I'd like us to build a palletizing robot arm, complete with its pedestal and a gripper for cases. The customers are packing halls that our dealers look after. They stack rows of cardboard cases by hand today and can't find people for it. The top flaps are often badly glued and dusty, so we can't trust them to carry the weight, and the sides dent. A row is up to 700 mm long and 80 kg, with cases up to 400 mm wide and 100 to 330 mm high. The table where the rows wait can be built to suit us.

The arm has to carry 180 kg, gripper included, at 3,200 mm from its axis. The load must stay level, and it must stay up if power or air fails. Pallets stand all round the robot with no dead sector, their centres 2.1 m out, stacked to 1.5 m including the pallet. It should turn at 90°/s or better and come back to a spot within half a millimetre. Dealers also sell their own grippers, so the tool face must follow ISO 9409-1-160-6-M10. Halls have 400 V three-phase, 8 kW for us, and air at 6 bar. The floor plate must fit in 1,350 mm square. The robot, without pedestal and gripper, should stay under 1,500 kg. A dealer has to be able to unload it with an ordinary forklift and set it up already wired and tested.

We'd make 400 a year. Dealers want to sell the set for around €90,000, so it has to cost us no more than €45,000 to build. We're a foundry, machine and sheet-metal shop. Our furnace can't treat light-alloy castings, so those would go out, and anything over 300 mm has to be deburred by hand.

**Design reasoning**

**What the pallet asks of the arm**

The load only ever needs to move in three directions and turn about a vertical line. Four driven axes do that: waist, shoulder, elbow and a turning flange. A six-axis arm adds two drives that a level case never uses, and they hang at the far end, where mass costs most. A gantry would need columns round every pallet.

I divide the reach as 350 mm from waist to shoulder, 1,250 mm of link arm, 1,350 mm of forearm and 250 mm from wrist pivot to flange axis: 3,200 mm together. The shoulder is 750 mm above the base's mounting face. For low cases on a 1.5 m stack, the gripper's underside must clear 1.4 m. On a 1,200 mm pallet an outermost row 360 mm wide puts the flange about 2.65 m out. There, with the forearm at its upper limit of 19° above level, the underside gets to about 1,040 mm over the mounting face. So the robot stands on a 550 mm welded pedestal, which makes it 1,590 mm. Its foot is 1,200 mm square, with eight M20 anchors outside the walls.

**Keeping the flange level**

A driven wrist could hold the load level, but it is another motor, reducer and brake at full reach. Two parallelograms do it with bars. The first runs from a bracket on the turret up a bowed link to a crank at the elbow; the second runs from the crank along an upper rod to the wrist. Their short sides are 450 and 470 mm, angled so that neither parallelogram folds flat while the forearm hangs less than 142° below level. The first comes within 18° of it, with the link arm at 129° from level. The lever is then 450 × sin 18° = 139 mm. Payload and an estimated 62 kg of wrist, 250 mm from the pivot, make 242 × 9.81 × 0.25 = 594 N·m. A load centred 110 mm off the flange's axis adds 194 N·m, and together that is 5.7 kN in the link.

The link is bowed for a reason. With the arm level, a straight one would pass 245 mm above the shoulder axis. Less half its depth of about 100 mm, it would run into the turret's cheek, which has a radius of 243 mm.

**The shoulder, and the other drives**

At full reach the payload alone puts 180 × 9.81 × 2.6 = 4,590 N·m on the shoulder. The 250 mm past the wrist pivot doesn't count, because the links carry that moment to the turret. With the arm's own weight I estimate 10,000 N·m. A 36 N·m motor through a ratio of 234 at 80% gives 6,700 N·m, and the reducer is rated at 7,000. The next sizes up would cost more and widen the turret. A steel spring for this force would be long and heavy. Instead, a hydraulic cylinder with two nitrogen accumulators pulls on the arm. Its ring area, 63 mm bore less 40 mm rod, is 1,861 mm². At 160 bar that is 30 kN, and on a lever of 186 mm it takes 5,600 N·m. The motor keeps 4,400. Its brake has to hold the arm even with the cylinder empty. The waist motor's 45 N·m brake would hold 45 × 234 = 10,500 N·m here. That is 5% over an estimate, too little for anyone beneath it. So the shoulder has a motor of its own, 40 mm longer, with a 72 N·m brake: 72 × 234 = 16,800 N·m, 68% over the estimate. The waist has no weight to hold up and keeps the smaller brake.

At the elbow, payload and wrist need 242 × 9.81 × 1.35 = 3,200 N·m plus a few hundred for the forearm; the drive gives 4,350. At the waist the full load and arm come to roughly 3,000 kg·m². The peak of 12,000 N·m brings that to 105°/s in about half a second, with the motor at 3,340 rpm of its 4,500. Gripper and cases, taken as a block of 0.8 × 0.9 m, have about 22 kg·m², and the flange's rated 640 N·m spins them to 300°/s in 0.2 s.

All four reducers are bought cycloidal units. Their preloaded main bearings are also the joints' bearings, so the link arm can hang from one side of the turret. A second cheek would need another bearing bored in line and would stand where the cables pass the shoulder. Belts or plain planetary gears would be cheaper, but I don't trust them for half a millimetre at 3.2 m.

**Castings and the cost target**

Base and turret are sand-cast ductile iron. They sit near the axis, where mass costs little torque. Link arm, forearm, crank, bowed link and wrist are sand-cast A356. At 400 a year patterns pay, while a die for a 1.6 m arm would not, and welding such hollow shapes takes too many hours. The cost target rules out a carbon-fibre forearm. If it saved 15 kg at 1.9 m, that would be 280 N·m, which the shoulder has to spare. The cast forearm has 9 mm walls, thicker where buffers strike. The aluminium castings go out for T6 treatment before milling, which adds transport and waiting.

**No dead sector**

The waist turns ±185°, more than a full circle, so a fixed stop can't work. A dog under the turret pushes a loose polyurethane block along a trough in the base, and the block meets a gate 31.5° either side of its middle.

**Getting under the cases**

Suction would lift by the flaps and a clamp would dent the sides. So six steel tines slide under the row through slots in the table, and a bar with foam presses down on it. Over the pallet the tines draw back under a stripper plate and the row stays behind. The fork strokes 400 mm, which takes the tips 4 mm behind the plate's face. Dragging tines from under 80 kg at a friction of 0.4 needs 314 N; the 50 mm air cylinder pushes 1,178 N at 6 bar. A hydraulic shock absorber stops the fork both ways.

The tips reach 396 mm past the plate. Under a row 250 mm wide they would stick out 146 mm and hit a row already on the pallet. For such rows a stop bar of 20 mm aluminium, as long as the row falls short of 400 mm, is screwed to the fork's lug and meets the shock absorber that much sooner. Here a bar of 150 mm leaves the tips 3 mm inside the row. The absorber then works without the cylinder's cushion, but 990 N over 25 mm and some 35 kg at 0.6 m/s make 31 J, and it takes 45. The bar comes in the box, 300 mm long, and is sawn to length. The cylinder's rear switch is slid forward to match.

With the bar down, friction above and below holds the row to 0.4 × (785 + 2 × 1,178) / 80 = 15.7 m/s². Turning at 105°/s at full reach gives 10.8. Speeding up at the waist's peak torque adds 4 rad/s² × 3.2 m = 12.8 sideways. Near full speed the two make 16.7, so the controller has to ease off there. At its front screw each tine carries about 52 N·m, or 53 MPa across the M8 hole in its 20 × 22 mm section.

**Cables, build and service**

Cables rise through the hollow waist reducer, where 1.09 m between two clamps takes up the twist. Two bundles loop under the shoulder in conduits and run on through a covered channel in the link arm. One feeds the elbow and wrist motors; the other takes air, 24 V and fieldbus to the wrist. The last loop, to the gripper, will wear first, so it is a separate harness with plugs at both ends.

The turret is built with its reducer and set on the base; then come link arm, forearm, wrist and links. The counterbalance is pinned in empty with the arm nearly upright and charged afterwards. The robot's own cables all stay above the base's mounting face, so the wired robot can be tested, set down and shipped whole. Two pockets on the turret, each 170 × 90 mm inside, take the forklift. Each axis has a notch and a gauge cartridge to find zero again after a motor change.

**Check against the brief**

- 180 kg at 3,200 mm: met on holding torque, on an estimated arm weight. An 80 kg row leaves 100 kg for the gripper, whose weight still has to be added up.
- Rows and cases: height, length and full width met. There is 385 mm between tines and raised foam, and 85 mm with it lowered; both span 700 mm. Whether the bar's 1,178 N dents weak tops must be tried on real cases. Narrow cases: met down to 100 mm, with a stop bar cut to the row's width. Someone has to change it by hand when the width changes.
- Stack of 1.5 m: met for wide rows, with 1,590 mm under the tines at the outermost row against 1,400 needed. A 100 mm row laid with the fork pointing outward puts the flange 2.91 m out and leaves 1,310 mm: missed. So the stacking pattern must lay rows under 170 mm with the fork pointing at the robot, which keeps the flange within 2.4 m.
- Full circle: met, 370°. Speed: met, 105°/s.
- Level load: met by the links. Holding without power or air: brakes, and a check valve at the gripper; to be tested. With an empty cylinder the shoulder's brake holds 68% more than the estimate. A warning of a leak there: missed.
- Half a millimetre: to be tested.
- Tool face: met, six M10 on a 160 mm circle. Floor plate: met, 1,200 mm of 1,350.
- Robot mass: 1,200 kg by estimate, to be weighed.
- 8 kW: an average, to be tested over a real cycle. 400 V and 6 bar: met.
- Wired and tested before it ships: met. Forklift: the pockets are there; balance with the arm folded is to be tested.
- €45,000: not costed; the parts list has to be priced first.

Some trade-offs are mine. Only the controller keeps the forearm from hanging too far back and the gripper off the robot. That stays open: the forearm needs a further buffer against the crank, and the controller safety-rated limits for the gripper. If the elbow drives into its upper buffer at its peak of 11,000 N·m, the 0.32 m lever puts up to 35 kN into the forearm wall and the crank. With the link arm fully back, the bowed link then holds the crank on its 139 mm lever, with up to 79 kN. The stresses in bow, crank and forearm wall have to be worked out for this before release, then tested. Buffers are renewed after a crash. The counterbalance has a gauge but no pressure switch, so someone has to read it. A slow leak could leave the brake alone with the arm, and nothing would report it. So before release the cylinder needs a pressure switch, at which the robot sets its row down, stands the arm upright and only then stops. The way of its lead, from the swinging cylinder to the turret and down through the waist, has to be worked out first, so the switch isn't in the model yet. Long sheets and tubes are deburred by hand.

design.py (build123d, millimetres) builds the pieces and their assembly, and ends with product, the parts list, where each made piece names the folder of its shop programs. Its other words: bodies: what moves as one, the first standing still; joins: how the copies of a body hold; joints: a tree, each at 0 in the pose drawn; flexible: thin and springy; stops: copies that meet at the end of a range; loops: pins that close a linkage; couples: gears, screws, belts and cables; followers: pushed along until they touch; order: each copy with the way it comes from, and how far; show: about six seconds of the product at work; stands: false if it is held, hung or bolted down; mounted: what a wall, door or bench holds; planet: wheels on a carrier; pushed: stays until it is moved on; carries: the load of its use; yearly: how many are made in a year; spec: the ratings, loads, sizes and flows of such a product; drives: what moves each axis; tools: tool points with their payload; unit: two parts of one bought reducer or screw; harnesses: wires and cables with their ends, holds and runs, cut to length; tolerances: datums, sizes and fits that matter, by piece. Part 1 of 7:

FILE: design.py
"""Four-axis palletizing robot, 180 kg at 3200 mm, on its pedestal and with its fork gripper for cases."""
import math
from collections import namedtuple
from functools import cache

from build123d import *


# ---------------------------------------------------------------- axes and pose
PEDESTAL_H = 550
A2_OUT, A2_UP = 350, 750
ARM_L, FOREARM_L = 1250, 1350
WRIST_OUT, WRIST_DOWN = 250, 300
REAR_CRANK, REAR_ANGLE = 450, 147  # short side of the first parallelogram
FRONT_CRANK, FRONT_ANGLE = 470, 38  # short side of the second
LEVER, LEVER_ANGLE = 195, 100  # counterbalance pin, from the link arm's axis
TRUNNION = Vector(-295, 633)
HEADING, ARM_ANGLE, FOREARM_ANGLE = 40.5, 80.5, -10
A1_RANGE, A2_RANGE, A3_RANGE, A4_RANGE = 185, (0, 129), (-19, 161), 350  # A2 from level, A3 from stretched

# Arm pieces are drawn from the side: x ahead, y up, z to the right of the arm's middle plane.
BALANCER_Z, REAR_LINK_Z, ROD_Z = 225, -160, -172
STOCK, DRAFT = 3, 2  # on machined faces and on cast walls
PITCH = {3: 0.5, 4: 0.7, 5: 0.8, 6: 1, 8: 1.25, 10: 1.5, 12: 1.75, 14: 1.5, 16: 2, 20: 2.5, 24: 3}
CLEAR = {3: 3.4, 4: 4.5, 5: 5.5, 6: 6.6, 8: 9, 10: 11, 12: 13.5, 16: 17.5, 20: 22, 24: 26}

# ---------------------------------------------------------------- drives
Motor = namedtuple("Motor", "side corners pilot circle bolt length shaft shaft_l key socket socket_z socket_way kg brake_more", defaults=(0,))
LARGE_MOTOR = Motor(190, 250, 180, 215, 12, 330, 32, 58, (10, 8, 36), 40, -275, 1, 36)
SHOULDER_MOTOR = LARGE_MOTOR._replace(length=370, kg=40, brake_more=40)  # its longer brake holds the arm even with the counterbalance empty
ELBOW_MOTOR = Motor(155, 200, 130, 165, 10, 290, 32, 58, (10, 8, 36), 23, -245, 1, 27)
WRIST_MOTOR = Motor(126, 160, 110, 130, 8, 240, 24, 50, (8, 7, 28), 23, -180, -1, 13)
MOTOR_FLANGE, SOCKET_GAP, RESOLVER_SOCKET = 16, 44, 17
MOTOR_SEAL_STEP, MOTOR_SEAL_W = 15, 7  # shaft seals DIN 3760, 40 x 55 x 7 and 32 x 47 x 7, keep the reducers' oil out of the motors

# A reducer's carrier face lies on z = 0 and its body below; flange and gears are depths under that face.
Reducer = namedtuple("Reducer", "outer body carrier length flange case_circle case_bolt case_bolts circle bolt bolts bore module planet pins gears kg")
A1_GEAR = Reducer(540, 450, 390, 200, (150, 190), 496, 16, 16, 330, 16, 16, 130, 0, 0, 45, 0, 154)
A2_GEAR = Reducer(444, 370, 320, 150, (40, 70), 410, 12, 18, 280, 16, 12, 52, 1.5, 81, 52, (37, 55), 102)
A3_GEAR = Reducer(350, 284, 250, 118, (13, 38), 318, 12, 18, 176, 16, 12, 52, 1.5, 63, 60, (41, 59), 57)
A4_GEAR = Reducer(198, 152, 130, 84, (6, 30), 176, 8, 12, 78, 10, 10, 42, 1.25, 36, 36, (42, 56), 10)
PINION_TEETH, A2_FACE_RING = 18, 246
A1_MODULE, A1_PINION, A1_WHEEL = 3, 21, 89
A1_OFFSET, A1_MOTOR_ANGLE = A1_MODULE * (A1_PINION + A1_WHEEL) / 2, 105
A1_FACE, A2_FACE, A3_FACE, A4_FACE = 135, 5, 128, -270  # where the carrier faces lie
A1_MOTOR_FACE, A2_MOTOR_FACE, A3_MOTOR_FACE, A4_MOTOR_FACE = 410, -45, -18, -140
WHEEL_LOW, WHEEL_TOP, SLEEVE_SEAT = 352, 374, 96  # the centre gear's teeth, above the mounting face; the cable sleeve's bore
PILOT, PILOT_PLAY = 6, 0.2  # centring recesses: H7 on h7, drawn with more play than that fit has
SQUEEZE = 0.6  # of a seal's lip on what it runs on

# ---------------------------------------------------------------- pedestal and base
PEDESTAL_W, PEDESTAL_TOP, PEDESTAL_WALL = 1020, 30, 8
PEDESTAL_OPENING, PEDESTAL_SKIM = 560, 2  # the top is faced after welding, but for a clamping rim under the base
FOOT_W, FOOT_OPENING, FOOT_PLATE_T, ANCHOR_OUT, ANCHOR_GAP = 1200, 920, 20, 555, 800  # the anchor flange round the foot
HAND_HOLE_W, HAND_HOLE_H = 520, 320
BASE_FLAT, BASE_DIAGONAL, PLINTH_DIAGONAL = 427, 476, 420
BASE_FOOT, PLINTH_H, BASE_WALL = 40, 105, 14
BASE_BOLT_R, BASE_BOLT_GAP = 450, 124
BASE_DECK = 100  # underside of the carrier flange
CABLE_WAY_D, CABLE_WAY_Z, BASE_CLAMP_R = 52, 59, 252  # the cable set's way from the connector box to the A1 axis
DRUM_R, DRUM_TOP_R, DRUM_KNEE, DRUM_TOP, DRUM_WALL, DRUM_OPENING, DRUM_SEAM = 418, 376, 276, 306, 4, 640, 180
BOX_W, BOX_FRONT, BOX_LOW, BOX_TOP, SHEET = 450, -515, 8, 212, 2
TRAY_LEFT, TRAY_RIGHT, TRAY_LOW, TRAY_TOP, TRAY_DEPTH, TRAY_END_T = -209, 143, 28, 205, 80, 8  # the sealed room behind the panel

# ---------------------------------------------------------------- end stops, met just past the ends of each range and renewed after a crash
Buffer = namedtuple("Buffer", "d high stud")
SHOULDER_BUFFER, ELBOW_BUFFER, OVERRUN = Buffer(80, 80, 12), Buffer(63, 63, 10), 0.5
TRAIL_R, TRAIL_W, TRAIL_L = 282, 100, 130  # A1: a dog pushes a loose buffer along a trough, against a gate at either end
DOG_T, DOG_LOW, DOG_R, DOG_ANGLE = 30, 115, 306, 90
STOP_R, STOP_T, CAM_T, CAM_ANGLE, CAM_LEAD = 275, 50, 20, 180, 12  # A2: a cam on the hub, between two buffers on the turret
FOLD_WAY_R = 314  # the folded forearm passes the front buffer's lug outside this radius

# ---------------------------------------------------------------- mastering: a gauge cartridge's feeler finds a notch on the next link
FEELER_L, A2_MASTER = 18, 85  # A1 and A4 are mastered in the middle of their ranges, A3 with the forearm level

# ---------------------------------------------------------------- turret
PAN_R, PAN_TOP_R, PAN_LOW, PAN_TOP, DECK = 382, 362, 312, 408, 352
CHEEK_R, CHEEK_DEPTH, TURRET_WALL = 243, 150, 15
# The closed column under the shoulder: height, rear, front, front of its room, left, bevel of the front left corner, fillet onto the pan
COLUMN_ROWS = [(344, 128, 353, 334, 236, 96, 18), (392, 128, 353, 335, 236, 96, 18), (404, 128, 353, 335, 236, 96, 7), (422, 128, 354, 336, 235, 95, 1),
               (450, 127, 361, 341, 229, 88, 0), (490, 125, 390, 360, 214, 66, 0), (530, 123, 448, 400, 194, 47, 0), (570, 120, 496, 450, 171, 44, 0),
               (620, 117, 520, 490, 147, 44, 0), (704, 114, 530, 510, 138, 44, 0)]
COLUMN_WINDOW = 60  # carries the column's core and lets its sand out
EAR_OUT, EAR_T = 150, 30  # outer faces of the trunnion ears, from the counterbalance's axis
POCKET_W, POCKET_H, POCKET_L, POCKET_WALL = 180, 100, 445, 5
POCKET_BOLT_X, POCKET_BOLT_GAP, POCKET_BOLT_Z, POCKET_Y, POCKET_PLATE = -210, 148, 470, 386, 12

# ---------------------------------------------------------------- link arm
HUB_R, HUB_FACE, HEAD_R, HEAD_TOP, HEAD_FLOOR = 226, 75, 135, 230, 168
ARM_PARTING, ARM_WALL, ARM_SIDE, CHANNEL_FLOOR = 165, 18, 330, 290
CHANNEL_FROM, CHANNEL_TO, CHANNEL_W, STRIP_W = Vector(255, -124), Vector(1025, -33), 66, 98
# x, rear, rear edge of the side face, its front edge, front, inner face, side face
ARM_ROWS = [(-40, 238, 215, -135, -176, 84, 333), (15, 226, 190, -152, -199, 84, 333), (83, 198, 100, -172, -227, 84, 333),
            (150, 156, -15, -186, -240, 84, 333), (230, 95, -70, -186, -242, 84, 333), (320, 63, -62, -176, -236, 86, 333),
            (420, 64, -50, -164, -223, 90, 333), (640, 80, -24, -138, -192, 96, 333), (830, 93, -2, -116, -165, 102, 333),
            (950, 99, 12, -102, -149, 114, 333), (1030, 103, 22, -94, -138, 130, 333), (1100, 108, 52, -100, -134, 134, 292),
            (1180, 126, 102, -116, -132, 134, 236), (1250, 128, 112, -112, -128, 134, 224)]

# ---------------------------------------------------------------- forearm, crank and links
ELBOW_R, ELBOW_RIGHT, ELBOW_LEFT, FOREARM_WALL = 182, 90, -76, 9
NOSE_R, NOSE_HALF = 88, 70
# x, underside, top, left, right, corner radius
FOREARM_ROWS = [(20, -168, 172, -68, 82, 20), (150, -126, 176, -68, 82, 36), (290, -78, 176, -70, 82, 56), (430, -48, 168, -72, 80, 64),
                (610, -32, 146, -72, 76, 66), (790, -44, 116, -70, 72, 64), (960, -62, 90, -68, 68, 62), (1190, -82, 78, -65, 65, 54),
                (1345, -82, 82, -62, 62, 34)]
CRANK_PARTING, CRANK_HUB_R = -141, 146
RING_BORE, RING_OD, RING_W, RING_INNER_CIRCLE, RING_OUTER_CIRCLE, RING_BOLTS = 220, 320, 26, 242, 298, 8  # crank bearing
EYE_W, EYE_R, FORK_GAP, FORK_W = 48, 50, 58, 104
PIVOT_D, PIVOT_OD, PIVOT_W, PIVOT_HEAD = 40, 68, 38, 50  # sealed roller bearing NNF 5008
PIVOT_FACE = 26  # from an eye's middle to the face that its spacer bears on
TAPER_D, TAPER_OD, TAPER_T, TAPER_CUP, TAPER_STEP, TAPER_SEAT = 50, 90, 21.75, 17, 1.7, 38  # taper roller bearing 30210
IRON_PRESS, ALUMINIUM_PRESS, TAPER_PRESS = 0.02, 0.04, 0.09  # interference of their seats: N6 in iron, P6 in aluminium
ROD_D, ROD_WALL, ROD_EYE_L, ROD_SPIGOT = 45, 3, 125, 60

# ---------------------------------------------------------------- wrist
WRIST_HALF, WRIST_GAP, WRIST_NECK_R = 128, 76, 102
# y, rear, front, half width, corner radius
WRIST_ROWS = [(-152, 151, 349, 99, 95), (-128, 100, 366, 114, 95), (-85, 30, 378, 126, 80), (-30, -10, 382, 128, 70), (52, -10, 384, 128, 70), (66, 0, 376, 120, 66)]

# ---------------------------------------------------------------- counterbalance
COVER_HALF, COVER_SIDE, COVER_RIDGE, COVER_WALL = 102, 90, 158, 4
COVER_REAR, COVER_FRONT, BLOCK_HALF, LID_T = -205, 368, 35, 3
BARREL_BORE, BARREL_D, BARREL_END, PISTON_ROD = 63, 80, 300, 40  # pulls 30 kN at 160 bar
TIE_CIRCLE, PIPE_Y, GLAND_D, GLAND_T, BALANCER_EYE_L = 116, 64, 160, 40, 90
PISTON_BACK = 476  # from the eye: the piston stays off the gland until the shoulder's buffer is pressed in by two thirds

# ---------------------------------------------------------------- resolver box
RDC_X, RDC_Y, RDC_Z, RDC_W, RDC_H, RDC_DEPTH, RDC_PLATE, RDC_WALL = -388, 46, 447, 230, 270, 62, 5, 2.6
BOARD_W, BOARD_H, BOARD_T, BOARD_DROP, BOARD_LIFT = 170, 80, 1.6, -28, 30
GASKET_T, GASKET_SET = 2, 1.4  # free and squeezed

# ---------------------------------------------------------------- conduits and their DIN 3015 clamps; the cable runs along x
Clamp = namedtuple("Clamp", "bore ways length high screw screws")
SMALL_CLAMP, LARGE_CLAMP = Clamp(28, (0,), 59, 42, 6, ((0, -20), (0, 20))), Clamp(42, (0,), 71, 58, 6, ((0, -26), (0, 26)))
TWIN_CLAMP = Clamp(42, (28, -28), 106, 54, 8, ((0, 0),))
LEAD_CLAMP, BUNDLE_CLAMP, CLAMP_W = Clamp(18, (0,), 42, 33, 6, ((0, -13), (0, 13))), SMALL_CLAMP._replace(bore=32), 30
WRIST_LEAD_CLAMP = LEAD_CLAMP._replace(bore=14)
CLIP_BORE, CLIP_WALL, CLIP_REACH = 16, 2, 16  # P-clips DIN 3016, and how far the cable lies beside their screw
Fitting = namedtuple("Fitting", "bore neck high pitch")
CONDUIT_FITTING, LEAD_FITTING, BOX_FITTING, FITTING_FLANGE = Fitting(42, 50, 36, 64), Fitting(14, 22, 20, 64), Fitting(32, 42, 22, 64), 6

# ---------------------------------------------------------------- gripper, from the face of the tool flange
FLANGE_D, FLANGE_CIRCLE, FLANGE_RECESS = 200, 160, 100  # ISO 9409-1-160-6-M10
ADAPTER_D, ADAPTER_T, NECK_D, ADAPTER_H = 194, 12, 96, 55
DISC_D, DISC_T, DISC_BOLT_GAP = 420, 20, 240
BEAM_H, BEAM_W, BEAM_WALL = 80, 40, 4
FRAME_W, FRAME_L, RUNNER_X, BRIDGE_Y = 580, 800, 180, 110
SIDE_W, SIDE_TOP, SIDE_SHOULDER, SIDE_LOW, SIDE_T, POST_X, POST_D = 608, -275, -313, -412, 8, 262, 26
BAR_D, BAR_Z, BAR_FACE, BAR_END, GUIDE_BLOCKS = 30, -356, -600, 85, (-262, -94)  # the bars that carry the fork
YOKE_W, YOKE_TOP, YOKE_T, UPRIGHT_Y = 110, -396, 20, 260
TINE_TOP, TINE_H, STRIPPER_X = -812, 22, -314
TINE_TIP, TINE_W, TINES, TINE_PITCH = -192, 20, 6, 136
TINE_STROKE, TINES_OUT, PAD_STROKE = 400, 280, 300


# ================================================================ sketching and shaping helpers
def polar(r, angle):
    return Vector(r * math.cos(math.radians(angle)), r * math.sin(math.radians(angle)))


def circle_of(d, count, start=0):
    return [tuple(polar(d / 2, start + 360 * k / count))[:2] for k in range(count)]


def grid(dx, dy):
    return [(x, y) for x in sorted({-dx / 2, dx / 2}) for y in sorted({-dy / 2, dy / 2})]


def facing(way, x=0, y=0, z=0):
    """The plane through a point that looks along "+X" ... "-Z"."""
    normal = [int(way[0] + "1") * (way[1] == axis) for axis in "XYZ"]
    return Plane((x, y, z), x_dir=(0, 1, 0) if way[1] == "X" else (1, 0, 0), z_dir=normal)


def chain(bends):
    """A closed wire of arcs (start, middle, end) and sharp corners, with lines between them."""
    edges = []
    for here, after in zip(bends, bends[1:] + bends[:1]):
        if len(here) == 3:
            edges.append(Edge.make_three_point_arc(*here))
        if (after[0] - here[-1]).length > 1e-5:
            edges.append(Edge.make_line(here[-1], after[0]))
    return Wire(edges)


def rounded(corners):
    """The wire through corners (x, y) or (x, y, radius)."""
    points, bends = [Vector(*c[:2]) for c in corners], []
    for k, (p, corner) in enumerate(zip(points, corners)):
        if len(corner) < 3 or not corner[2]:
            bends.append([p])
            continue
        a, b = (points[k - 1] - p).normalized(), (points[(k + 1) % len(points)] - p).normalized()
        half, r = math.acos(a.dot(b)) / 2, corner[2]
        bends.append([p + a * (r / math.tan(half)), p + (a + b).normalized() * (r / math.sin(half) - r), p + b * (r / math.tan(half))])
    return chain(bends)


def outline(*corners):
    area = sum(a[0] * b[1] - a[1] * b[0] for a, b in zip(corners, corners[1:] + corners[:1]))
    return Face(rounded(corners if area > 0 else corners[::-1]))


def oblong(x0, x1, y0, y1, r=0):
    return outline((x0, y0, r), (x1, y0, r), (x1, y1, r), (x0, y1, r))


def belt(*wheels):
    """The face inside a belt laid anticlockwise round circles (x, y, radius); a negative radius presses in from outside."""
    normals = []
    for a, b in zip(wheels, wheels[1:] + wheels[:1]):
        span = Vector(b[0] - a[0], b[1] - a[1])
        normals.append(math.degrees(math.atan2(span.Y, span.X) - math.acos((a[2] - b[2]) / span.length)))
    bends = []
    for k, (x, y, r) in enumerate(wheels):
        turn = (normals[k] - normals[k - 1]) % 360 - 360 * (r < 0)
        bends.append([Vector(x, y) + polar(r, normals[k - 1] + turn * t) for t in (0, 0.5, 1)])
    return Face(chain(bends))


def prism(face, z0, z1):
    return Solid.extrude(Pos(0, 0, z0) * face, (0, 0, z1 - z0))


def slab(face, z0, z1, edge=0, parting=None, draft=DRAFT):
    """A cast plate: widest at its parting, drafted both ways, with rounded edges."""
    parting, halves = (z0 + z1) / 2 if parting is None else parting, []
    for z in (z1, z0):
        if z != parting:
            half = prism(face, parting, z)
            half = half.draft(half.faces() - half.faces().filter_by(Plane.XY), Plane((0, 0, parting), z_dir=(0, 0, z - parting)), draft)
            rim = half.faces().sort_by(Axis.Z)[-(z > parting)].edges()
            halves.append(half.fillet(min(edge, abs(z - parting) - 1), rim) if edge else half)
    return halves[0].fuse(halves[1]).solid() if len(halves) > 1 else halves[0]


def turned(*profile):
    """A profile (r, z) or (r, z, radius), revolved about z."""
    return Solid.revolve(Plane.XZ * outline(*profile), 360, Axis.Z)


def rod(d, z0, z1, bore=0):
    return turned((bore / 2, z0), (d / 2, z0), (d / 2, z1), (bore / 2, z1))


def boss(r, z0, z1, edge=0, parting=None, draft=DRAFT):
    """A round cast boss, drafted from its parting."""
    parting, slope = (z0 + z1) / 2 if parting is None else parting, math.tan(math.radians(draft))
    flank = [(r - slope * abs(z - parting), z, edge * (z != parting)) for z in sorted({z0, parting, z1}) if z0 <= z <= z1]
    return turned((0, z0), *flank, (0, z1))


def flowing(rows, section, count):
    """A loft through section(*row), with the rows spaced evenly on curves that never overshoot them."""
    steps = [b[0] - a[0] for a, b in zip(rows, rows[1:])]
    rates = [[(v - u) / h for u, v in zip(a, b)] for a, b, h in zip(rows, rows[1:], steps)]
    slopes = [rates[0], *([2 * p * q / (p + q) if p * q > 0 else 0 for p, q in zip(a, b)] for a, b in zip(rates, rates[1:])), rates[-1]]
    wires = []
    for i in range(count):
        s, k = i * sum(steps) / (count - 1), 0
        while k < len(steps) - 1 and s > steps[k]:
            s, k = s - steps[k], k + 1
        t, h = s / steps[k], steps[k]
        wires.append(section(*[(1 + 2 * t) * (1 - t) ** 2 * a + t * (1 - t) ** 2 * h * p + t * t * (3 - 2 * t) * b + t * t * (t - 1) * h * q
                               for a, b, p, q in zip(rows[k], rows[k + 1], slopes[k], slopes[k + 1])]))
    return Solid.make_loft(wires)


def gear(module, teeth, backlash=0.1):
    """An involute spur gear of 20 degrees, with a tooth on +x."""
    pitch = module * teeth / 2
    base, root, tip = pitch * math.cos(math.radians(20)), pitch - 1.25 * module, pitch + module
    involute = lambda r: math.degrees(math.tan(a := math.acos(min(base / r, 1))) - a)
    half = lambda r: 90 / teeth - math.degrees(backlash / 2 / pitch) + involute(pitch) - involute(r)
    radii, bends = (max(base, root), pitch, tip), []
    for k in range(teeth):
        at = lambda r, side: polar(r, 360 * k / teeth + side * half(r))
        flanks = [[at(r, -1) for r in radii], [at(r, 1) for r in radii[::-1]]]
        bends += [[at(root, -1)], *flanks, [at(root, 1)]] if root < base else flanks
    return Face(chain(bends))


# ================================================================ machined features; each plane looks out of the metal
Flat = namedtuple("Flat", "name plane size inner stock", defaults=(0, STOCK + 1))  # size: a diameter, or (length, width)
Seat = namedtuple("Seat", "name plane d depth cored lead", defaults=(0, 1))  # cored: the hole that is there before
Recess = namedtuple("Recess", "name plane d depth width bore")  # a groove or back face, reached through a bore
Drilled = namedtuple("Drilled", "name plane points d depth")
Sunk = namedtuple("Sunk", "name plane points d depth mouth")
Reamed = namedtuple("Reamed", "name plane points d depth")
Blind = namedtuple("Blind", "name plane points d depth lead", defaults=(0,))  # reamed to its floor, after a twist drill
Tapped = namedtuple("Tapped", "name plane points d depth fine", defaults=(0,))  # fine: the pitch, if it isn't the usual one
DRILL_POINT, TWIST_POINT = 140, 118


def pitch_of(cut):
    return cut.fine or PITCH[cut.d]


def drilled_depth(cut):
    return cut.depth + (3 * pitch_of(cut) if isinstance(cut, Tapped) else 2 * isinstance(cut, Reamed))


def drill_size(cut):
    return round(cut.d - (pitch_of(cut) if isinstance(cut, Tapped) else 0.2 * isinstance(cut, (Reamed, Blind))), 2)


def cutters(cuts):
    """The metal that a list of machined features takes away."""
    solids = []
    for cut in cuts:
        if isinstance(cut, Flat) and isinstance(cut.size, tuple):
            tool = prism(oblong(-cut.size[0] / 2, cut.size[0] / 2, -cut.size[1] / 2, cut.size[1] / 2, 10), 0, cut.stock)
        elif isinstance(cut, Flat):
            tool = rod(cut.size, 0, cut.stock, cut.inner)
        elif isinstance(cut, Seat):
            mouth = [(cut.d / 2, -cut.lead), (cut.d / 2 + cut.lead, 0)] if cut.lead else [(cut.d / 2, 0)]
            tool = turned((0, -cut.depth), (cut.d / 2, -cut.depth), *mouth, (0, 0))
        elif isinstance(cut, Recess):
            tool = rod(cut.d, -cut.depth - cut.width, -cut.depth)
        elif isinstance(cut, Blind):
            mouth = [(cut.d / 2, -cut.lead), (cut.d / 2 + cut.lead, 0)] if cut.lead else [(cut.d / 2, 0)]
            tool = turned((0, -cut.depth - cut.d / 2 / math.tan(math.radians(TWIST_POINT / 2))), (cut.d / 2, -cut.depth), *mouth, (0, 0))
        else:
            r, deep = drill_size(cut) / 2, drilled_depth(cut)
            mouth = getattr(cut, "mouth", cut.d) / 2
            step = [] if isinstance(cut, Drilled) else [(r, r - mouth)] if isinstance(cut, Sunk) else [(r, -cut.depth), (mouth, -cut.depth)]
            tool = turned((0, -deep - r / math.tan(math.radians(DRILL_POINT / 2))), (r, -deep), *step, (mouth, 0), (0, 0))
        solids += [cut.plane.location * Pos(*p) * tool for p in getattr(cut, "points", [(0, 0)])]
    return solids


def oil_port(plane, stock=STOCK + 1, depth=20):
    """A faced port for a plug with a sealing ring. Each reducer has a high port to fill it and a low one to drain it."""
    return [Flat("oil port face", plane, 24, 0, stock), Tapped("oil port", plane, [(0, 0)], 14, depth)]


def gauge_hole(plane):
    return Tapped("gauge cartridge", plane, [(0, 0)], 8, 20)


def gauge_notch(plane):
    return Sunk("mastering notch", plane, [(0, 0)], 2, 4, 6)


def buffer_horn(place, root, middle, long):
    """A cast wall with two gussets behind it, standing from z = root toward -z, and the hole in it for a buffer that points along x."""
    tip, face = middle - ELBOW_BUFFER.d / 2 - 2, (root - middle) * math.tan(math.radians(1))
    horn = slab(oblong(-long, face, -36, 36, 6), tip, root, 2, root, 1) - slab(oblong(-long - 20, -24, -22, 22, 8), tip - 5, root + 1, 0, tip - 5, 1)
    horn -= SIDEWAYS * prism(outline((-30, tip - 1), (-long - 1, tip + 1.5 * (long - 29)), (-long - 1, tip - 1)), -40, 40)
    return place * horn, Tapped("buffer", Plane(place * Pos(0, 0, middle) * Rot(0, 91, 0)), [(0, 0)], ELBOW_BUFFER.stud, 28)


def at_holes(frame, cut, lift=0):
    """A place on each hole of a feature, lift above its mouth."""
    return [frame * cut.plane.location * Pos(*p, lift) for p in cut.points]


# ================================================================ where the links lie
A2 = Vector(A2_OUT, A2_UP)
A3 = A2 + polar(ARM_L, ARM_ANGLE)
WRIST_PIVOT = A3 + polar(FOREARM_L, FOREARM_ANGLE)
REAR, FRONT, LUG = polar(REAR_CRANK, REAR_ANGLE), polar(FRONT_CRANK, FRONT_ANGLE), polar(LEVER, LEVER_ANGLE)
PULL = A2 + polar(LEVER, ARM_ANGLE + LEVER_ANGLE) - TRUNNION

BASE = Pos(0, 0, PEDESTAL_H)
TURRET = BASE * Rot(0, 0, HEADING)
SIDEWAYS = Rot(90, 0, 0)
SIDE = TURRET * SIDEWAYS
ARM = SIDE * Pos(A2) * Rot(0, 0, ARM_ANGLE)
FOREARM = SIDE * Pos(A3) * Rot(0, 0, FOREARM_ANGLE)
CRANK = SIDE * Pos(A3)
WRIST = SIDE * Pos(WRIST_PIVOT)
REAR_LINK = SIDE * Pos(A2 + REAR) * Pos(0, 0, REAR_LINK_Z) * Rot(0, 0, ARM_ANGLE)
UPPER_ROD = SIDE * Pos(A3 + FRONT) * Pos(0, 0, ROD_Z) * Rot(0, 0, FOREARM_ANGLE)
BALANCER = SIDE * Pos(TRUNNION) * Pos(0, 0, BALANCER_Z) * Rot(0, 0, math.degrees(math.atan2(PULL.Y, PULL.X))) * Rot(0, 90, 0)  # z along its rod
TOOL = Pos((WRIST * Pos(WRIST_OUT, -WRIST_DOWN)).position)


# ================================================================ base
def octagon(flat, diagonal, r):
    side = diagonal * math.sqrt(2) - flat
    return outline(*[(*tuple(Vector(flat, y).rotate(Axis.Z, a))[:2], r) for a in range(0, 360, 90) for y in (-side, side)])


DIAGONALS = range(45, 360, 90)
BASE_BOLTS = [tuple(Vector(BASE_BOLT_R, y).rotate(Axis.Z, a))[:2] for a in DIAGONALS for y in (-BASE_BOLT_GAP / 2, BASE_BOLT_GAP / 2)]
BASE_PINS = circle_of(2 * BASE_BOLT_R, 2, -45)
BASE_BOLT_HOLES = Drilled("holding-down bolts", facing("+Z", z=BASE_FOOT), BASE_BOLTS, 25, BASE_FOOT + 4)
A1_CARRIER_HOLES = Drilled("carrier bolts", facing("-Z", z=BASE_DECK), circle_of(A1_GEAR.circle, A1_GEAR.bolts), CLEAR[A1_GEAR.bolt], 42)
DRUM_FLANK = Vector(DRUM_R + 4, PLINTH_H - 19), Vector(DRUM_TOP_R + 10, DRUM_KNEE)  # radius and height
DRUM_LEAN, DRUM_POST_TOP, DRUM_SCREW_UP = math.degrees(math.atan2(DRUM_FLANK[0].X - DRUM_FLANK[1].X, DRUM_KNEE - DRUM_FLANK[0].Y)), 255, 150
DRUM_POSTS = [a + side * 27.2 for a in (90, 270) for side in (-1, 1)]  # one behind each seam
DRUM_SEATS = [Plane(Rot(0, 0, a + side * 2.5) * Pos(DRUM_FLANK[0].X, 0, DRUM_FLANK[0].Y) * Rot(0, 90 - DRUM_LEAN, 0) * Pos(-DRUM_SCREW_UP, 0)) for a in DRUM_POSTS for side in (-1, 1)]
DRUM_HOLES = [Tapped("drum screw", seat.offset(-DRUM_WALL), [(0, 0)], 6, 14) for seat in DRUM_SEATS]
SPRUE_POST = Plane(Rot(0, 0, DRUM_POSTS[1]) * Pos(366, 0, DRUM_POST_TOP))
TRAY_PADS, TRAY_SEAT = (-180, 110), facing("-Y", y=BOX_FRONT + TRAY_DEPTH, z=68)
TRAY_HOLES = Tapped("tray screws", TRAY_SEAT, [(x, y) for x in TRAY_PADS for y in (-22, 22)], 6, 14)
BASE_EARTH = Tapped("earth screw", TRAY_SEAT, [(TRAY_PADS[1], 0)], 6, 14)
BOX_SIDE_HOLE = Tapped("box screw", facing("+X", BOX_W / 2 - SHEET, -448, 70), [(0, 0)], 4, 12)
AXIS_CLAMP = Tapped("cable clamp", Plane((0, -BASE_CLAMP_R, CABLE_WAY_Z + BUNDLE_CLAMP.high / 2), (0, 1, 0), (0, 0, -1)), BUNDLE_CLAMP.screws, 6, 15)
DOG_TOP, DOG_LEAD = A1_FACE + A1_GEAR.flange[0], 2 * math.degrees(math.atan2(TRAIL_L / 2, TRAIL_R))  # from the dog's middle to that of the buffer it pushes
TRAIL_SWING = A1_RANGE + OVERRUN + DOG_LEAD - 180
A1_GAUGE = gauge_hole(Plane(Pos(-DOG_R - FEELER_L - 1, 0, DOG_TOP - DOG_T / 2) * Rot(0, -89, 0)))  # square to its drafted post
BASE_CUTS = [
    Flat("mounting face", facing("-Z"), 1134, 800),
    Flat("seat of the carrier bolts", facing("-Z", z=BASE_DECK), 364, 296),
    A1_CARRIER_HOLES, Flat("cable clamp seat", AXIS_CLAMP.plane, (38, 72)), AXIS_CLAMP,
    Reamed("locating pins", facing("-Z"), [(x, -y) for x, y in BASE_PINS], 20, BASE_FOOT + 5),
    Flat("top of the flange", facing("+Z", z=A1_FACE + PILOT), 440, 360),
    Seat("carrier pilot", facing("+Z", z=A1_FACE + PILOT), A1_GEAR.carrier, PILOT, 150),
    *[Flat("bolt seat", facing("+Z", x, y, BASE_FOOT), 48) for x, y in BASE_BOLTS],
    Flat("sprue face", SPRUE_POST, (50, 80), 0, 40), BASE_BOLT_HOLES,
    *[Flat("tray seat", facing("+Z", x, TRAY_SEAT.origin.Y - 11, TRAY_LOW - 4), (60, 22), 0, 80) for x in TRAY_PADS],
    Flat("box seat", facing("+Z", BOX_SIDE_HOLE.plane.origin.X + 11, BOX_SIDE_HOLE.plane.origin.Y, 54), (22, 50), 0, 36),
    TRAY_HOLES, BASE_EARTH, BOX_SIDE_HOLE, *DRUM_HOLES, A1_GAUGE]


def drum_form(wall, trim=0):
    """The drum's outside, or with a wall the tool that it is drawn over."""
    (foot_r, foot, _), (knee_r, knee, _) = DRUM_FLANK
    wire = rounded([(-20, foot), (foot_r, foot), (knee_r, knee, 12), (DRUM_TOP_R + 2, knee + 5, 6), (DRUM_TOP_R, DRUM_TOP, 12), (-20, DRUM_TOP)])
    section = Face(wire.offset_2d(-wall) if wall else wire) & oblong(0, 2 * DRUM_R, PLINTH_H + 1 - trim, 2 * DRUM_TOP)
    return Solid.revolve(Plane.XZ * section.face(), 360, Axis.Z)


def stop_trough():
    """Two curved walls with the dog's way between them, cut back where the trailing buffer slides."""
    low, top, slot = PLINTH_H - 4, PLINTH_H + TRAIL_W, (TRAIL_R - DOG_T / 2 - 3, DOG_R + 3)
    inner, outer = TRAIL_R - TRAIL_W / 2 - 1, math.hypot(TRAIL_R + TRAIL_W / 2, TRAIL_L / 2) + 1
    beyond = lambda long, widest: [Rot(0, 0, side * TRAIL_SWING) * slab(oblong(-500, 500, side * long, side * 500), low - 1, top + 2, 0, widest, 1) for side in (-1, 1)]
    with BuildPart() as way:
        add(turned((outer, low), (outer + 2, top + 1), (200, top + 1), (200, A1_FACE + PILOT + STOCK), (inner - 1, A1_FACE + PILOT + STOCK), (inner, low)))
        add(beyond(TRAIL_L / 2, low - 1), mode=Mode.SUBTRACT)
    with BuildPart() as trough:
        add(turned((205, low), (slot[0], low), (slot[0] - 2, top, 3), (231, top, 3), (229, A1_FACE + PILOT - 1), (205, A1_FACE + PILOT - 1)))
        add(turned((slot[1], low), (outer + 16, low), (outer + 14, top, 3), (slot[1] + 2, top, 3)))
        add([way.part, *beyond(TRAIL_L / 2 + 75, top + 2), prism(oblong(-500, 0, -500, 500), 0, 300)], mode=Mode.SUBTRACT)
    return trough.part


def cable_way():
    """Cored through the wall behind the connector box, and through the ring under the plinth."""
    return [Pos(0, 0, CABLE_WAY_Z) * SIDEWAYS * turned((0, a - 8), (CABLE_WAY_D / 2 + 4, a - 8), (CABLE_WAY_D / 2, a + 4, 10), (CABLE_WAY_D / 2, b - 4, 10), (CABLE_WAY_D / 2 + 2, b + 2), (0, b + 2))
            for a, b in ((214, 230), (398, 430))]


@cache
def base_casting():
    with BuildPart() as base:
        add(slab(octagon(BASE_FLAT, BASE_DIAGONAL, 50), -STOCK, BASE_FOOT + STOCK, 5, -STOCK))
        add(slab(octagon(BASE_FLAT + 3, PLINTH_DIAGONAL + 4, 60), -STOCK, PLINTH_H, 12, -STOCK, 5))
        add(boss(215, 60, A1_FACE + PILOT + STOCK, 3, 60))
        add(slab(oblong(BOX_W / 2 - 35, BOX_W / 2 - 5, BOX_FRONT + 4, -360, 5), -STOCK, 66, 3, -STOCK, 1.5))  # cheek under the connector box
        add(slab(oblong(TRAY_RIGHT + TRAY_END_T + 2, BOX_W / 2 - 20, BOX_FRONT + 6, BOX_FRONT + 20, 4), -STOCK, 62, 2, -STOCK, 1.5))  # shuts the notch in the box's panel
        add(Pos(BOX_W / 2, BOX_SIDE_HOLE.plane.origin.Y) * slab(oblong(-24, 3, -13, 13, 5), -STOCK, 84, 2, -STOCK, 1.5))  # takes the screw in the box's side
        cheek = slab(oblong(BASE_FLAT - 26, BASE_FLAT + 1, -232, 232, 8), -STOCK, PLINTH_H, 0, -STOCK, 4) & Plane.YZ * prism(outline((-280, -9), (280, -9), (150, 97), (-150, 97)), 0, 500)
        with PolarLocations(0, 4):
            add(cheek)  # slopes from the plinth down to the feet
        with Locations(*[(x, TRAY_SEAT.origin.Y) for x in TRAY_PADS]):
            add(slab(oblong(-17, 17, -5, 40, 5), -STOCK, PLINTH_H - 3, 2, -STOCK, 1.5))
        add([drum_form(DRUM_WALL, 8) & Rot(0, 0, a) * slab(oblong(368, 430, -33, 33, 8), 95, DRUM_POST_TOP + STOCK, 2, 95, 1.5) for a in DRUM_POSTS])
        add(SPRUE_POST.location * slab(oblong(-23, 14, -23, 23, 8), -160, STOCK, 2, -160, 1.5))
        add(stop_trough())
        face, _, high = A1_GAUGE.plane.origin
        taper = (high - PLINTH_H + 4) * math.tan(math.radians(1))
        add(slab(oblong(face - taper, face + 15 + taper, -20 - taper, 20 + taper, 7), PLINTH_H - 4, high + 18, 0, PLINTH_H - 4, 1))  # post for the gauge cartridge
        add(turned((0, -10), (408, -10), (400, PLINTH_H - BASE_WALL, 20), (195, PLINTH_H - BASE_WALL, 6), (186, BASE_DECK - STOCK, 4), (84, BASE_DECK - STOCK, 8),
                   (80, A1_FACE + STOCK), (188, A1_FACE + STOCK), (190, 160), (0, 160)), mode=Mode.SUBTRACT)
        rib = slab(oblong(188, 412, -8, 8, 6), 10, 96, 3, 96, 1.5)
        add([*[Rot(0, 0, a) * rib for a in range(-45, 270, 45)], *[Pos(x, 3) * Rot(0, 0, -90) * rib for x in (-52, 52)]])  # ribs, with a pair beside the cable set
        add(turned((214, 96), (216, 8, 3), (228, 8, 3), (230, 96)))  # and the ring that ties them
        add(cable_way(), mode=Mode.SUBTRACT)
        add(AXIS_CLAMP.plane.location * slab(oblong(-16, 16, -31, 31, 7), -16, STOCK, 2, -16))
    return base.part


def make_base():
    with BuildPart() as base:
        add(base_casting())
        add(cutters(BASE_CUTS), mode=Mode.SUBTRACT)
    return base.part


# The drum is four shells, each of which comes off sideways with the robot in place.
SIDE_SHELL, END_SHELL = (DRUM_SEAM + 1, 2 * DRUM_R, -2 * DRUM_R, 2 * DRUM_R), (1 - DRUM_SEAM, DRUM_SEAM - 1, -2 * DRUM_R, 0)
DRUM_TRIM = Flat("opening for the reducer", facing("+Z", z=DRUM_TOP - 6), DRUM_OPENING, 0, 8)


def shell_holes(x0, x1, y0, y1):
    return [Drilled("screw hole", seat, [(0, 0)], 8, 2 * DRUM_WALL) for seat in DRUM_SEATS if x0 < seat.origin.X < x1 and y0 < seat.origin.Y < y1]


def drum_shell(span):
    with BuildPart() as drum:
        add(drum_form(0))
        add(prism(oblong(*span), 0, 2 * DRUM_TOP), mode=Mode.INTERSECT)
        add([drum_form(DRUM_WALL), *cutters([DRUM_TRIM, *shell_holes(*span)])], mode=Mode.SUBTRACT)
    return drum.part


@cache
def make_drum_cover():
    return drum_shell(SIDE_SHELL)


@cache
def make_drum_end():
    return drum_shell(END_SHELL)


def bolts_near(g, angle, spread):
    """The numbers of a reducer's case bolts about an angle, and their places as seen from it."""
    near = {k: 360 * k / g.case_bolts - angle for k in range(g.case_bolts) if abs(360 * k / g.case_bolts - angle) < spread}
    return list(near), [tuple(polar(g.case_circle / 2, a))[:2] for a in near.values()]


def arc_band(inner, outer, half):
    return Face(chain([[polar(outer, a) for a in (-half, 0, half)], [polar(inner, a) for a in (half, 0, -half)]]))


DOG_SPREAD = 52
DOG_BOLTS, DOG_POINTS = bolts_near(A1_GEAR, -DOG_ANGLE % 360, DOG_SPREAD)  # they are counted from below
DOG_CUTS = [Drilled("case bolts", facing("+Z", z=DOG_T), DOG_POINTS, 16.5, DOG_T + 2), gauge_notch(facing("+X", DOG_R, 0, DOG_T / 2))]


def dog_foot_flat():
    return arc_band(A1_GEAR.body / 2 + 2, DOG_R, DOG_SPREAD)


def make_dog_foot():
    with BuildPart() as foot:
        extrude(dog_foot_flat(), DOG_T, (0, 0, 1))
        add(cutters(DOG_CUTS), mode=Mode.SUBTRACT)
    return foot.part


DOG_H = DOG_TOP - DOG_T - DOG_LOW


def make_dog_blade():
    """Its ends are mitred to meet the trailing buffer squarely."""
    mitre = DOG_T / 2 * math.tan(math.radians(DOG_LEAD))
    with BuildPart() as blade:
        extrude(outline(*[(x * DOG_T / 2, y * (TRAIL_L / 2 + x * mitre)) for x, y in ((-1, -1), (1, -1), (1, 1), (-1, 1))]), DOG_H / 2, both=True)
    return blade.part


# ================================================================ turret: x ahead, y to the left, z up from the mounting face
A1_MOTOR_SEAT = Plane(Rot(0, 0, A1_MOTOR_ANGLE) * Pos(A1_OFFSET, 0, A1_MOTOR_FACE))
A1_FLANGE = A1_FACE + A1_GEAR.flange[1]
GEAR_ROOF = 381
BRACKET_SEAT, BRACKET_FOOT = facing("+Z", -250, -REAR_LINK_Z, A1_MOTOR_FACE), 30
EAR_FACES = [facing("-Y", TRUNNION.X, -BALANCER_Z - EAR_OUT, TRUNNION.Y), facing("+Y", TRUNNION.X, EAR_OUT - BALANCER_Z, TRUNNION.Y)]
A1_CASE_HOLES = Tapped("case bolts", facing("-Z", z=A1_FLANGE), circle_of(A1_GEAR.case_circle, A1_GEAR.case_bolts), A1_GEAR.case_bolt, 34)
A1_MOTOR_HOLES = Tapped("A1 motor screws", A1_MOTOR_SEAT, circle_of(LARGE_MOTOR.circle, 4, 45), LARGE_MOTOR.bolt, 19)
SLEEVE_SCREWS = Tapped("sleeve screws", Plane(Rot(0, 0, A1_MOTOR_ANGLE) * Pos(0, 0, A1_MOTOR_FACE)), circle_of(112, 3, 60), 6, 13)
A2_MOTOR_SEAT = facing("+Y", A2_OUT, -A2_MOTOR_FACE, A2_UP)
A2_MOTOR_HOLES = Tapped("A2 motor screws", A2_MOTOR_SEAT, A1_MOTOR_HOLES.points, LARGE_MOTOR.bolt, 22)
A2_CARRIER_HOLES = Drilled("carrier bolts", A2_MOTOR_SEAT, circle_of(A2_GEAR.circle, A2_GEAR.bolts), CLEAR[A2_GEAR.bolt], 60)
BRACKET_HOLES = Tapped("bracket bolts", BRACKET_SEAT, grid(90, 96), 16, 30)
BRACKET_DOWELS = Reamed("bracket dowels", BRACKET_SEAT, grid(0, 96), 10, 16)
POCKET_HOLES = [Tapped("fork pocket bolts", plane, grid(POCKET_BOLT_GAP, 0), 20, 48)
                for plane in (facing("-Y", POCKET_BOLT_X, -POCKET_Y, POCKET_BOLT_Z), Plane((0, POCKET_Y, POCKET_BOLT_Z), (-1, 0, 0), (0, 1, 0)))]
RDC_SEAT = Plane((RDC_X, RDC_Y, RDC_Z), (0, -1, 0), (-1, 0, 0))
RDC_HOLES = Tapped("resolver box screws", RDC_SEAT, [(-40, -84), (40, -84)], 8, 16)
TRUNNION_HOLES = [Tapped("trunnion screws", plane, circle_of(62, 4, 45), 5, 14) for plane in EAR_FACES]
TRUNK_CLAMP = Tapped("cable clamp", Plane((-218, EAR_OUT - BALANCER_Z, 600), (0, 0, -1), (0, 1, 0)), BUNDLE_CLAMP.screws, 6, 16)
TURRET_CLAMP = Tapped("conduit clamp", facing("+Z", 150, -245, A1_MOTOR_FACE), TWIN_CLAMP.screws, 8, 19)
A2_LEAD_CLAMP = Tapped("lead clamp", facing("+Z", 40, 305, A1_MOTOR_FACE), LEAD_CLAMP.screws, 6, 16)
A1_OIL = oil_port(facing("+Z", -160, 0, 395))  # outside the centre gear, so that a dipstick reaches the oil
CAM_FACE = A2_FACE + A2_GEAR.flange[0]
STOP_Z = CAM_FACE - CAM_T / 2
STOPS = [(Rot(0, 0, CAM_ANGLE + limit + side * (CAM_LEAD + OVERRUN)), side) for limit, side in zip(A2_RANGE, (-1, 1))]  # x along the cam's flank
BUFFER_HOLES = [Tapped("buffer", Plane(SIDEWAYS * Pos(A2) * turn * Pos(STOP_R, side * SHOULDER_BUFFER.high, STOP_Z) * Rot(90 * side, 0, 0)), [(0, 0)], SHOULDER_BUFFER.stud, 28)
                for turn, side in STOPS]
FINGER_NOTCH = gauge_notch(facing("+Z", 17, -188, 50))  # in the side of the rear link's finger, so that the gauge stands free over the shoulder
GAUGE_SEAT = Pos(A2 + REAR) * Pos(0, 0, REAR_LINK_Z) * Rot(0, 0, A2_MASTER) * FINGER_NOTCH.plane.location * Pos(0, 0, FEELER_L + 2)
A2_GAUGE = gauge_hole(Plane(SIDEWAYS * GAUGE_SEAT))
TURRET_CUTS = [
    Flat("A1 flange", facing("-Z", z=A1_FLANGE), 558, 430),
    Seat("A1 pilot", facing("-Z", z=A1_FLANGE), A1_GEAR.body, 12, 430),
    A1_CASE_HOLES,
    Flat("A1 motor seat", A1_MOTOR_SEAT, (212, 212)),
    Flat("bracket seat", BRACKET_SEAT, (150, 150)),
    Seat("A1 motor pilot", A1_MOTOR_SEAT, LARGE_MOTOR.pilot, PILOT, 168),
    Seat("sleeve bore", facing("-Z", z=GEAR_ROOF), SLEEVE_SEAT, 33, 76), Recess("sleeve seat", facing("-Z", z=GEAR_ROOF), 142, A1_MOTOR_FACE - GEAR_ROOF, 4, SLEEVE_SEAT),
    Flat("sprue face", facing("-Y", A2_OUT, 30, A2_UP + CHEEK_R + 9.5), (90, 22), 0, 38),
    A1_MOTOR_HOLES, SLEEVE_SCREWS, BRACKET_HOLES, BRACKET_DOWELS, *A1_OIL,
    TURRET_CLAMP, A2_LEAD_CLAMP,
    Flat("A2 flange", facing("-Y", A2_OUT, -A2_FACE - PILOT, A2_UP), 356, 290),
    Flat("A2 carrier seat", facing("-Y", A2_OUT, -A2_FACE, A2_UP), 306, 236),
    Seat("A2 pilot", facing("-Y", A2_OUT, -A2_FACE - PILOT, A2_UP), A2_GEAR.carrier, PILOT, 306),
    Flat("A2 motor seat", A2_MOTOR_SEAT, 330, 160),
    Seat("A2 motor pilot", A2_MOTOR_SEAT, LARGE_MOTOR.pilot, PILOT, 164),
    A2_MOTOR_HOLES, A2_CARRIER_HOLES,
    *[Flat("trunnion seat", plane, 78) for plane in EAR_FACES],
    *[Seat("trunnion bore", plane, 48, EAR_T, 40) for plane in EAR_FACES],
    *TRUNNION_HOLES, Flat("cable clamp seat", TRUNK_CLAMP.plane, (38, 66)), TRUNK_CLAMP,
    Flat("fork pocket seat", facing("-Y", POCKET_BOLT_X, -POCKET_Y, 477), (210, 76)),
    Flat("fork pocket seat", facing("+Y", 0, POCKET_Y, 477), (250, 70)),
    *POCKET_HOLES,
    Flat("resolver box seat", facing("-Z", RDC_X - 11, RDC_Y, 406), (22, 150), 0, 84), RDC_HOLES]


def column_section(z, rear, front, room_front, left, bevel, flare, wall=0):
    """Its front stands on the pan's rim; with a wall, the room inside."""
    grow, front, bevel = (-wall - 0.4 * flare, room_front, bevel - 0.6 * wall) if wall else (flare, front, bevel + flare)
    rear, right, left = rear - grow, -3 - grow, left + grow
    return Pos(0, 0, z) * rounded([(rear, right, 30 + grow), (front, right, 30 - wall), (front, left - bevel, 2 * bevel), (front - bevel, left, 60 - wall), (rear, left, 45 + grow)])


def column_room():
    """Shut above by the shoulder's ring and below by the pan, with a window to the left and one into the motor's well."""
    with BuildPart() as room:
        add(flowing(COLUMN_ROWS, lambda *row: column_section(*row, TURRET_WALL), 31))
        add(SIDEWAYS * Pos(A2) * rod(2 * CHEEK_R + 6, -300, 50), mode=Mode.SUBTRACT)
        add([SIDEWAYS * Pos(212, 482) * rod(COLUMN_WINDOW, -260, -150), SIDEWAYS * Pos(A2) * Rot(0, 0, 228) * Pos(0, 0, -88) * Rot(0, 90, 0) * rod(COLUMN_WINDOW, 215, 255)])
    return room.part

@cache
def turret_casting():
    outer, inner = BALANCER_Z + EAR_OUT + STOCK, BALANCER_Z - EAR_OUT - STOCK
    with BuildPart() as upright:  # drawn from the side
        add(SIDEWAYS.inverse() * (flowing(COLUMN_ROWS, column_section, 31) + SIDEWAYS * Pos(A2) * boss(CHEEK_R, -CHEEK_DEPTH, 6, 5, -8, 1) - column_room()))
        with Locations(A2):
            add(boss(CHEEK_R - TURRET_WALL, -300, -12, 8, -300, 1), mode=Mode.SUBTRACT)  # the motor's well
            with PolarLocations(0, 6, 15):
                add(SIDEWAYS * slab(outline((168, -14, 5), (168, -40, 5), (232, -136, 5), (234, -14, 5)), -9, 9, 4))  # gussets
            add(turned((80, A2_MOTOR_FACE - STOCK), (163, A2_MOTOR_FACE - STOCK), (212, -26, 16), (230, -44), (230, 2), (175, 2), (174, A2_FACE + PILOT + STOCK),
                       (155, A2_FACE + PILOT + STOCK), (154, A2_FACE + STOCK), (80, A2_FACE + STOCK)))
            add([rod(168, -60, 20), rod(238, A2_FACE - 2, 20)], mode=Mode.SUBTRACT)
            out, top = STOP_R + SHOULDER_BUFFER.d / 2 + 2, STOP_Z + SHOULDER_BUFFER.d / 2 + 1
            stop = outline((215, -96), (236, -96, 30), (out, -12, 30), (out, top, 30), (222, top, 12), (222, 9, 4), (190, 2), (215, -30))
            rear_lug, front_lug = [turn * Pos(0, side * (SHOULDER_BUFFER.high + STOP_T / 2)) * SIDEWAYS * prism(stop, -STOP_T / 2, STOP_T / 2) for turn, side in STOPS]
            add([rear_lug, front_lug & rod(2 * FOLD_WAY_R, -CHEEK_DEPTH, top + 1)])
        add(slab(belt((*tuple(GAUGE_SEAT.position)[:2], 16), (*tuple(A2 + polar(CHEEK_R - 30, 116))[:2], 36)), GAUGE_SEAT.position.Z - 15, GAUGE_SEAT.position.Z, 2)
            - Pos(A2) * rod(2 * CHEEK_R - 16, -200, 0))  # holds the gauge cartridge
        add(slab(outline((-400, 412, 10), (-50, 412, 10), (-60, 455, 20), (-290, 718, 30), (-352, 718, 14), (-378, 590, 200)), outer - EAR_T, outer, 6))  # outer ear
        add(slab(outline((-400, 340, 10), (-150, 340, 10), (-190, 720, 200), (-62, 912, 16), (-140, 944, 40), (-235, 850, 200), (-372, 660, 120)), inner, inner + EAR_T, 7))
        with Locations((-182, 862, inner)):
            Cylinder(11, 4 * EAR_T, mode=Mode.SUBTRACT)  # lifting eye in the inner ear's horn
        seat = POCKET_Y + STOCK
        add(slab(oblong(POCKET_BOLT_X - 98, POCKET_BOLT_X + 98, 446, 506, 12), outer - 8, seat, 2, outer - 8))  # pad for the right fork pocket
        add(slab(outline((-110, 404, 8), (-62, 404, 30), (62, 321, 150), (150, 321, 8), (150, 339, 8), (70, 339, 130), (-62, 436, 20), (-110, 436, 8)), 352, 384, 7))  # rib from the ear down to the guard lip
        add(slab(outline((-135, 345, 10), (135, 345, 10), (108, 502, 25), (-108, 502, 25)), -seat, EAR_T - outer, 6))  # lug for the left one
    with BuildPart() as turret:
        under = DECK - TURRET_WALL
        add(turned((0, A1_FLANGE - STOCK), (274, A1_FLANGE - STOCK), (275, under - 4), (279, under), (PAN_R - 24, under), (PAN_R - 19, under - 5), (PAN_R - 15, PAN_LOW),
                   (PAN_R - 3, PAN_LOW), (PAN_R - 0.5, PAN_LOW + 3), (PAN_TOP_R, PAN_TOP, 5), (PAN_TOP_R - 12, PAN_TOP), (PAN_TOP_R - 14, PAN_TOP - 2), (PAN_TOP_R - 16, DECK, 10),
                   (284, DECK), (279, DECK + 5), (273, 374), (268, 379), (238, 380), (222, 397), (0, 397)))
        add(SIDEWAYS * upright.part)
        add(slab(outline((-335, -372, 8), (-45, -372, 8), (-45, -350, 8), (-230, -310, 200), (-335, -140, 8)), 402, 426, 6))  # shelf under the outer ear
        add(slab(outline((-338, -356, 12), (-70, -356, 9), (-226, -282, 200), (-338, -118, 9)), 382, 416, 8, 406))  # and its bolster
        add([Pos(x, r - 376) * boss(r, low, 424, 10, 412) for x, r, low in ((-272, 38, 388), (-161, 24, 396))])  # bosses under it
        add(Plane.YZ * slab(outline((-80, 326, 10), (-80, 430, 7), (-108, 430, 7), (-108, 356, 45), (-290, 356, 80), (-345, 430, 60), (-345, 560, 7), (-374, 560, 7),
                                    (-374, 420, 80), (-302, 326, 100)), -404, -325, 5))  # cradle under the counterbalance
        add(slab(belt((325, -255, 45), (345, -60, 20), (300, -195, -20), (60, -352, 26), (190, -325, 60)), 320, 340, 7))  # guard lip under the conduits
        for angle, top in ((222, 405), (282, 334)):
            add(Rot(0, 0, angle) * slab(oblong(352, 392, -14, 14, 9), PAN_LOW + 2, top, 4, PAN_LOW + 8))  # lugs on the skirt
        add(A1_MOTOR_SEAT.location * slab(oblong(-101, 101, -101, 101, 30), -64, STOCK, 3, -64))
        add([BRACKET_SEAT.location * slab(oblong(-70, 70, -70, 70, 20), -68, STOCK, 3, -68), BRACKET_SEAT.location * slab(oblong(-72, -25, 25, 72, 21), -95, -64, 2, -95)])
        add(BRACKET_SEAT.location * slab(oblong(-54, 54, -31, 31, 16), -56, 10, 8, 10), mode=Mode.SUBTRACT)
        add(slab(oblong(RDC_X - STOCK, -340, RDC_Y - 62, RDC_Y + 62, 8), 324, 404, 3, 330, 1))  # pad for the resolver box
        add([TURRET_CLAMP.plane.location * slab(oblong(-21, 21, -59, 59, 8), -64, 0, 2, -64), A2_LEAD_CLAMP.plane.location * slab(oblong(-21, 21, -26, 26, 8), -64, 0, 2, -64)])
        add(boss(70, 390, A1_MOTOR_FACE + STOCK - 0.5, 3, 390))
        add(turned((0, 300), (220, 300), (215, GEAR_ROOF - 7), (208, GEAR_ROOF), (40, GEAR_ROOF), (40, 430), (0, 430)), mode=Mode.SUBTRACT)  # gear room
        add([A1_MOTOR_SEAT.location * rod(86, -40, 10), A1_MOTOR_SEAT.location * boss(86, -PILOT - 1, 10, 2, 10)], mode=Mode.SUBTRACT)
        add([plane.location * rod(40, -EAR_T - 5, 5) for plane in EAR_FACES], mode=Mode.SUBTRACT)
    return turret.part


def make_turret():
    with BuildPart() as turret:
        add(turret_casting())
        add(cutters([*TURRET_CUTS, *BUFFER_HOLES, A2_GAUGE]), mode=Mode.SUBTRACT)
    return turret.part


def eye_cuts(x, y, z, press):
    """An eye for a sealed roller bearing: shoulder on the left, circlip (DIN 472, 68) on the right."""
    right = facing("+Z", x, y, z + EYE_W / 2)
    return [Flat("eye face", right, 2 * EYE_R + 4), Seat("shoulder bore", right, PIVOT_OD - 6, EYE_W + 1, 50, 0),
            Seat("bearing seat", right, PIVOT_OD - press, (EYE_W + PIVOT_W) / 2 - 0.5, PIVOT_OD - 6, 0.5), Recess("circlip groove", right, 71, 2.8, 2.7, PIVOT_OD),
            Flat("eye face", facing("-Z", x, y, z - EYE_W / 2), 2 * EYE_R + 4)]


def eye_boss(z, parting=None):
    return boss(EYE_R, z - EYE_W / 2 - STOCK, z + EYE_W / 2 + STOCK, 4, parting)


def eye_hole(z, parting=None, r=26):
    """The cast hole in an eye, narrowest at the parting."""
    return turned((0, z - 70), (r + 4, z - 70), (r, z if parting is None else parting), (r + 4, z + 70), (0, z + 70))


BRACKET_EYE = A2 + REAR
BRACKET_SOLE = facing("-Y", BRACKET_SEAT.origin.X, A1_MOTOR_FACE, REAR_LINK_Z)
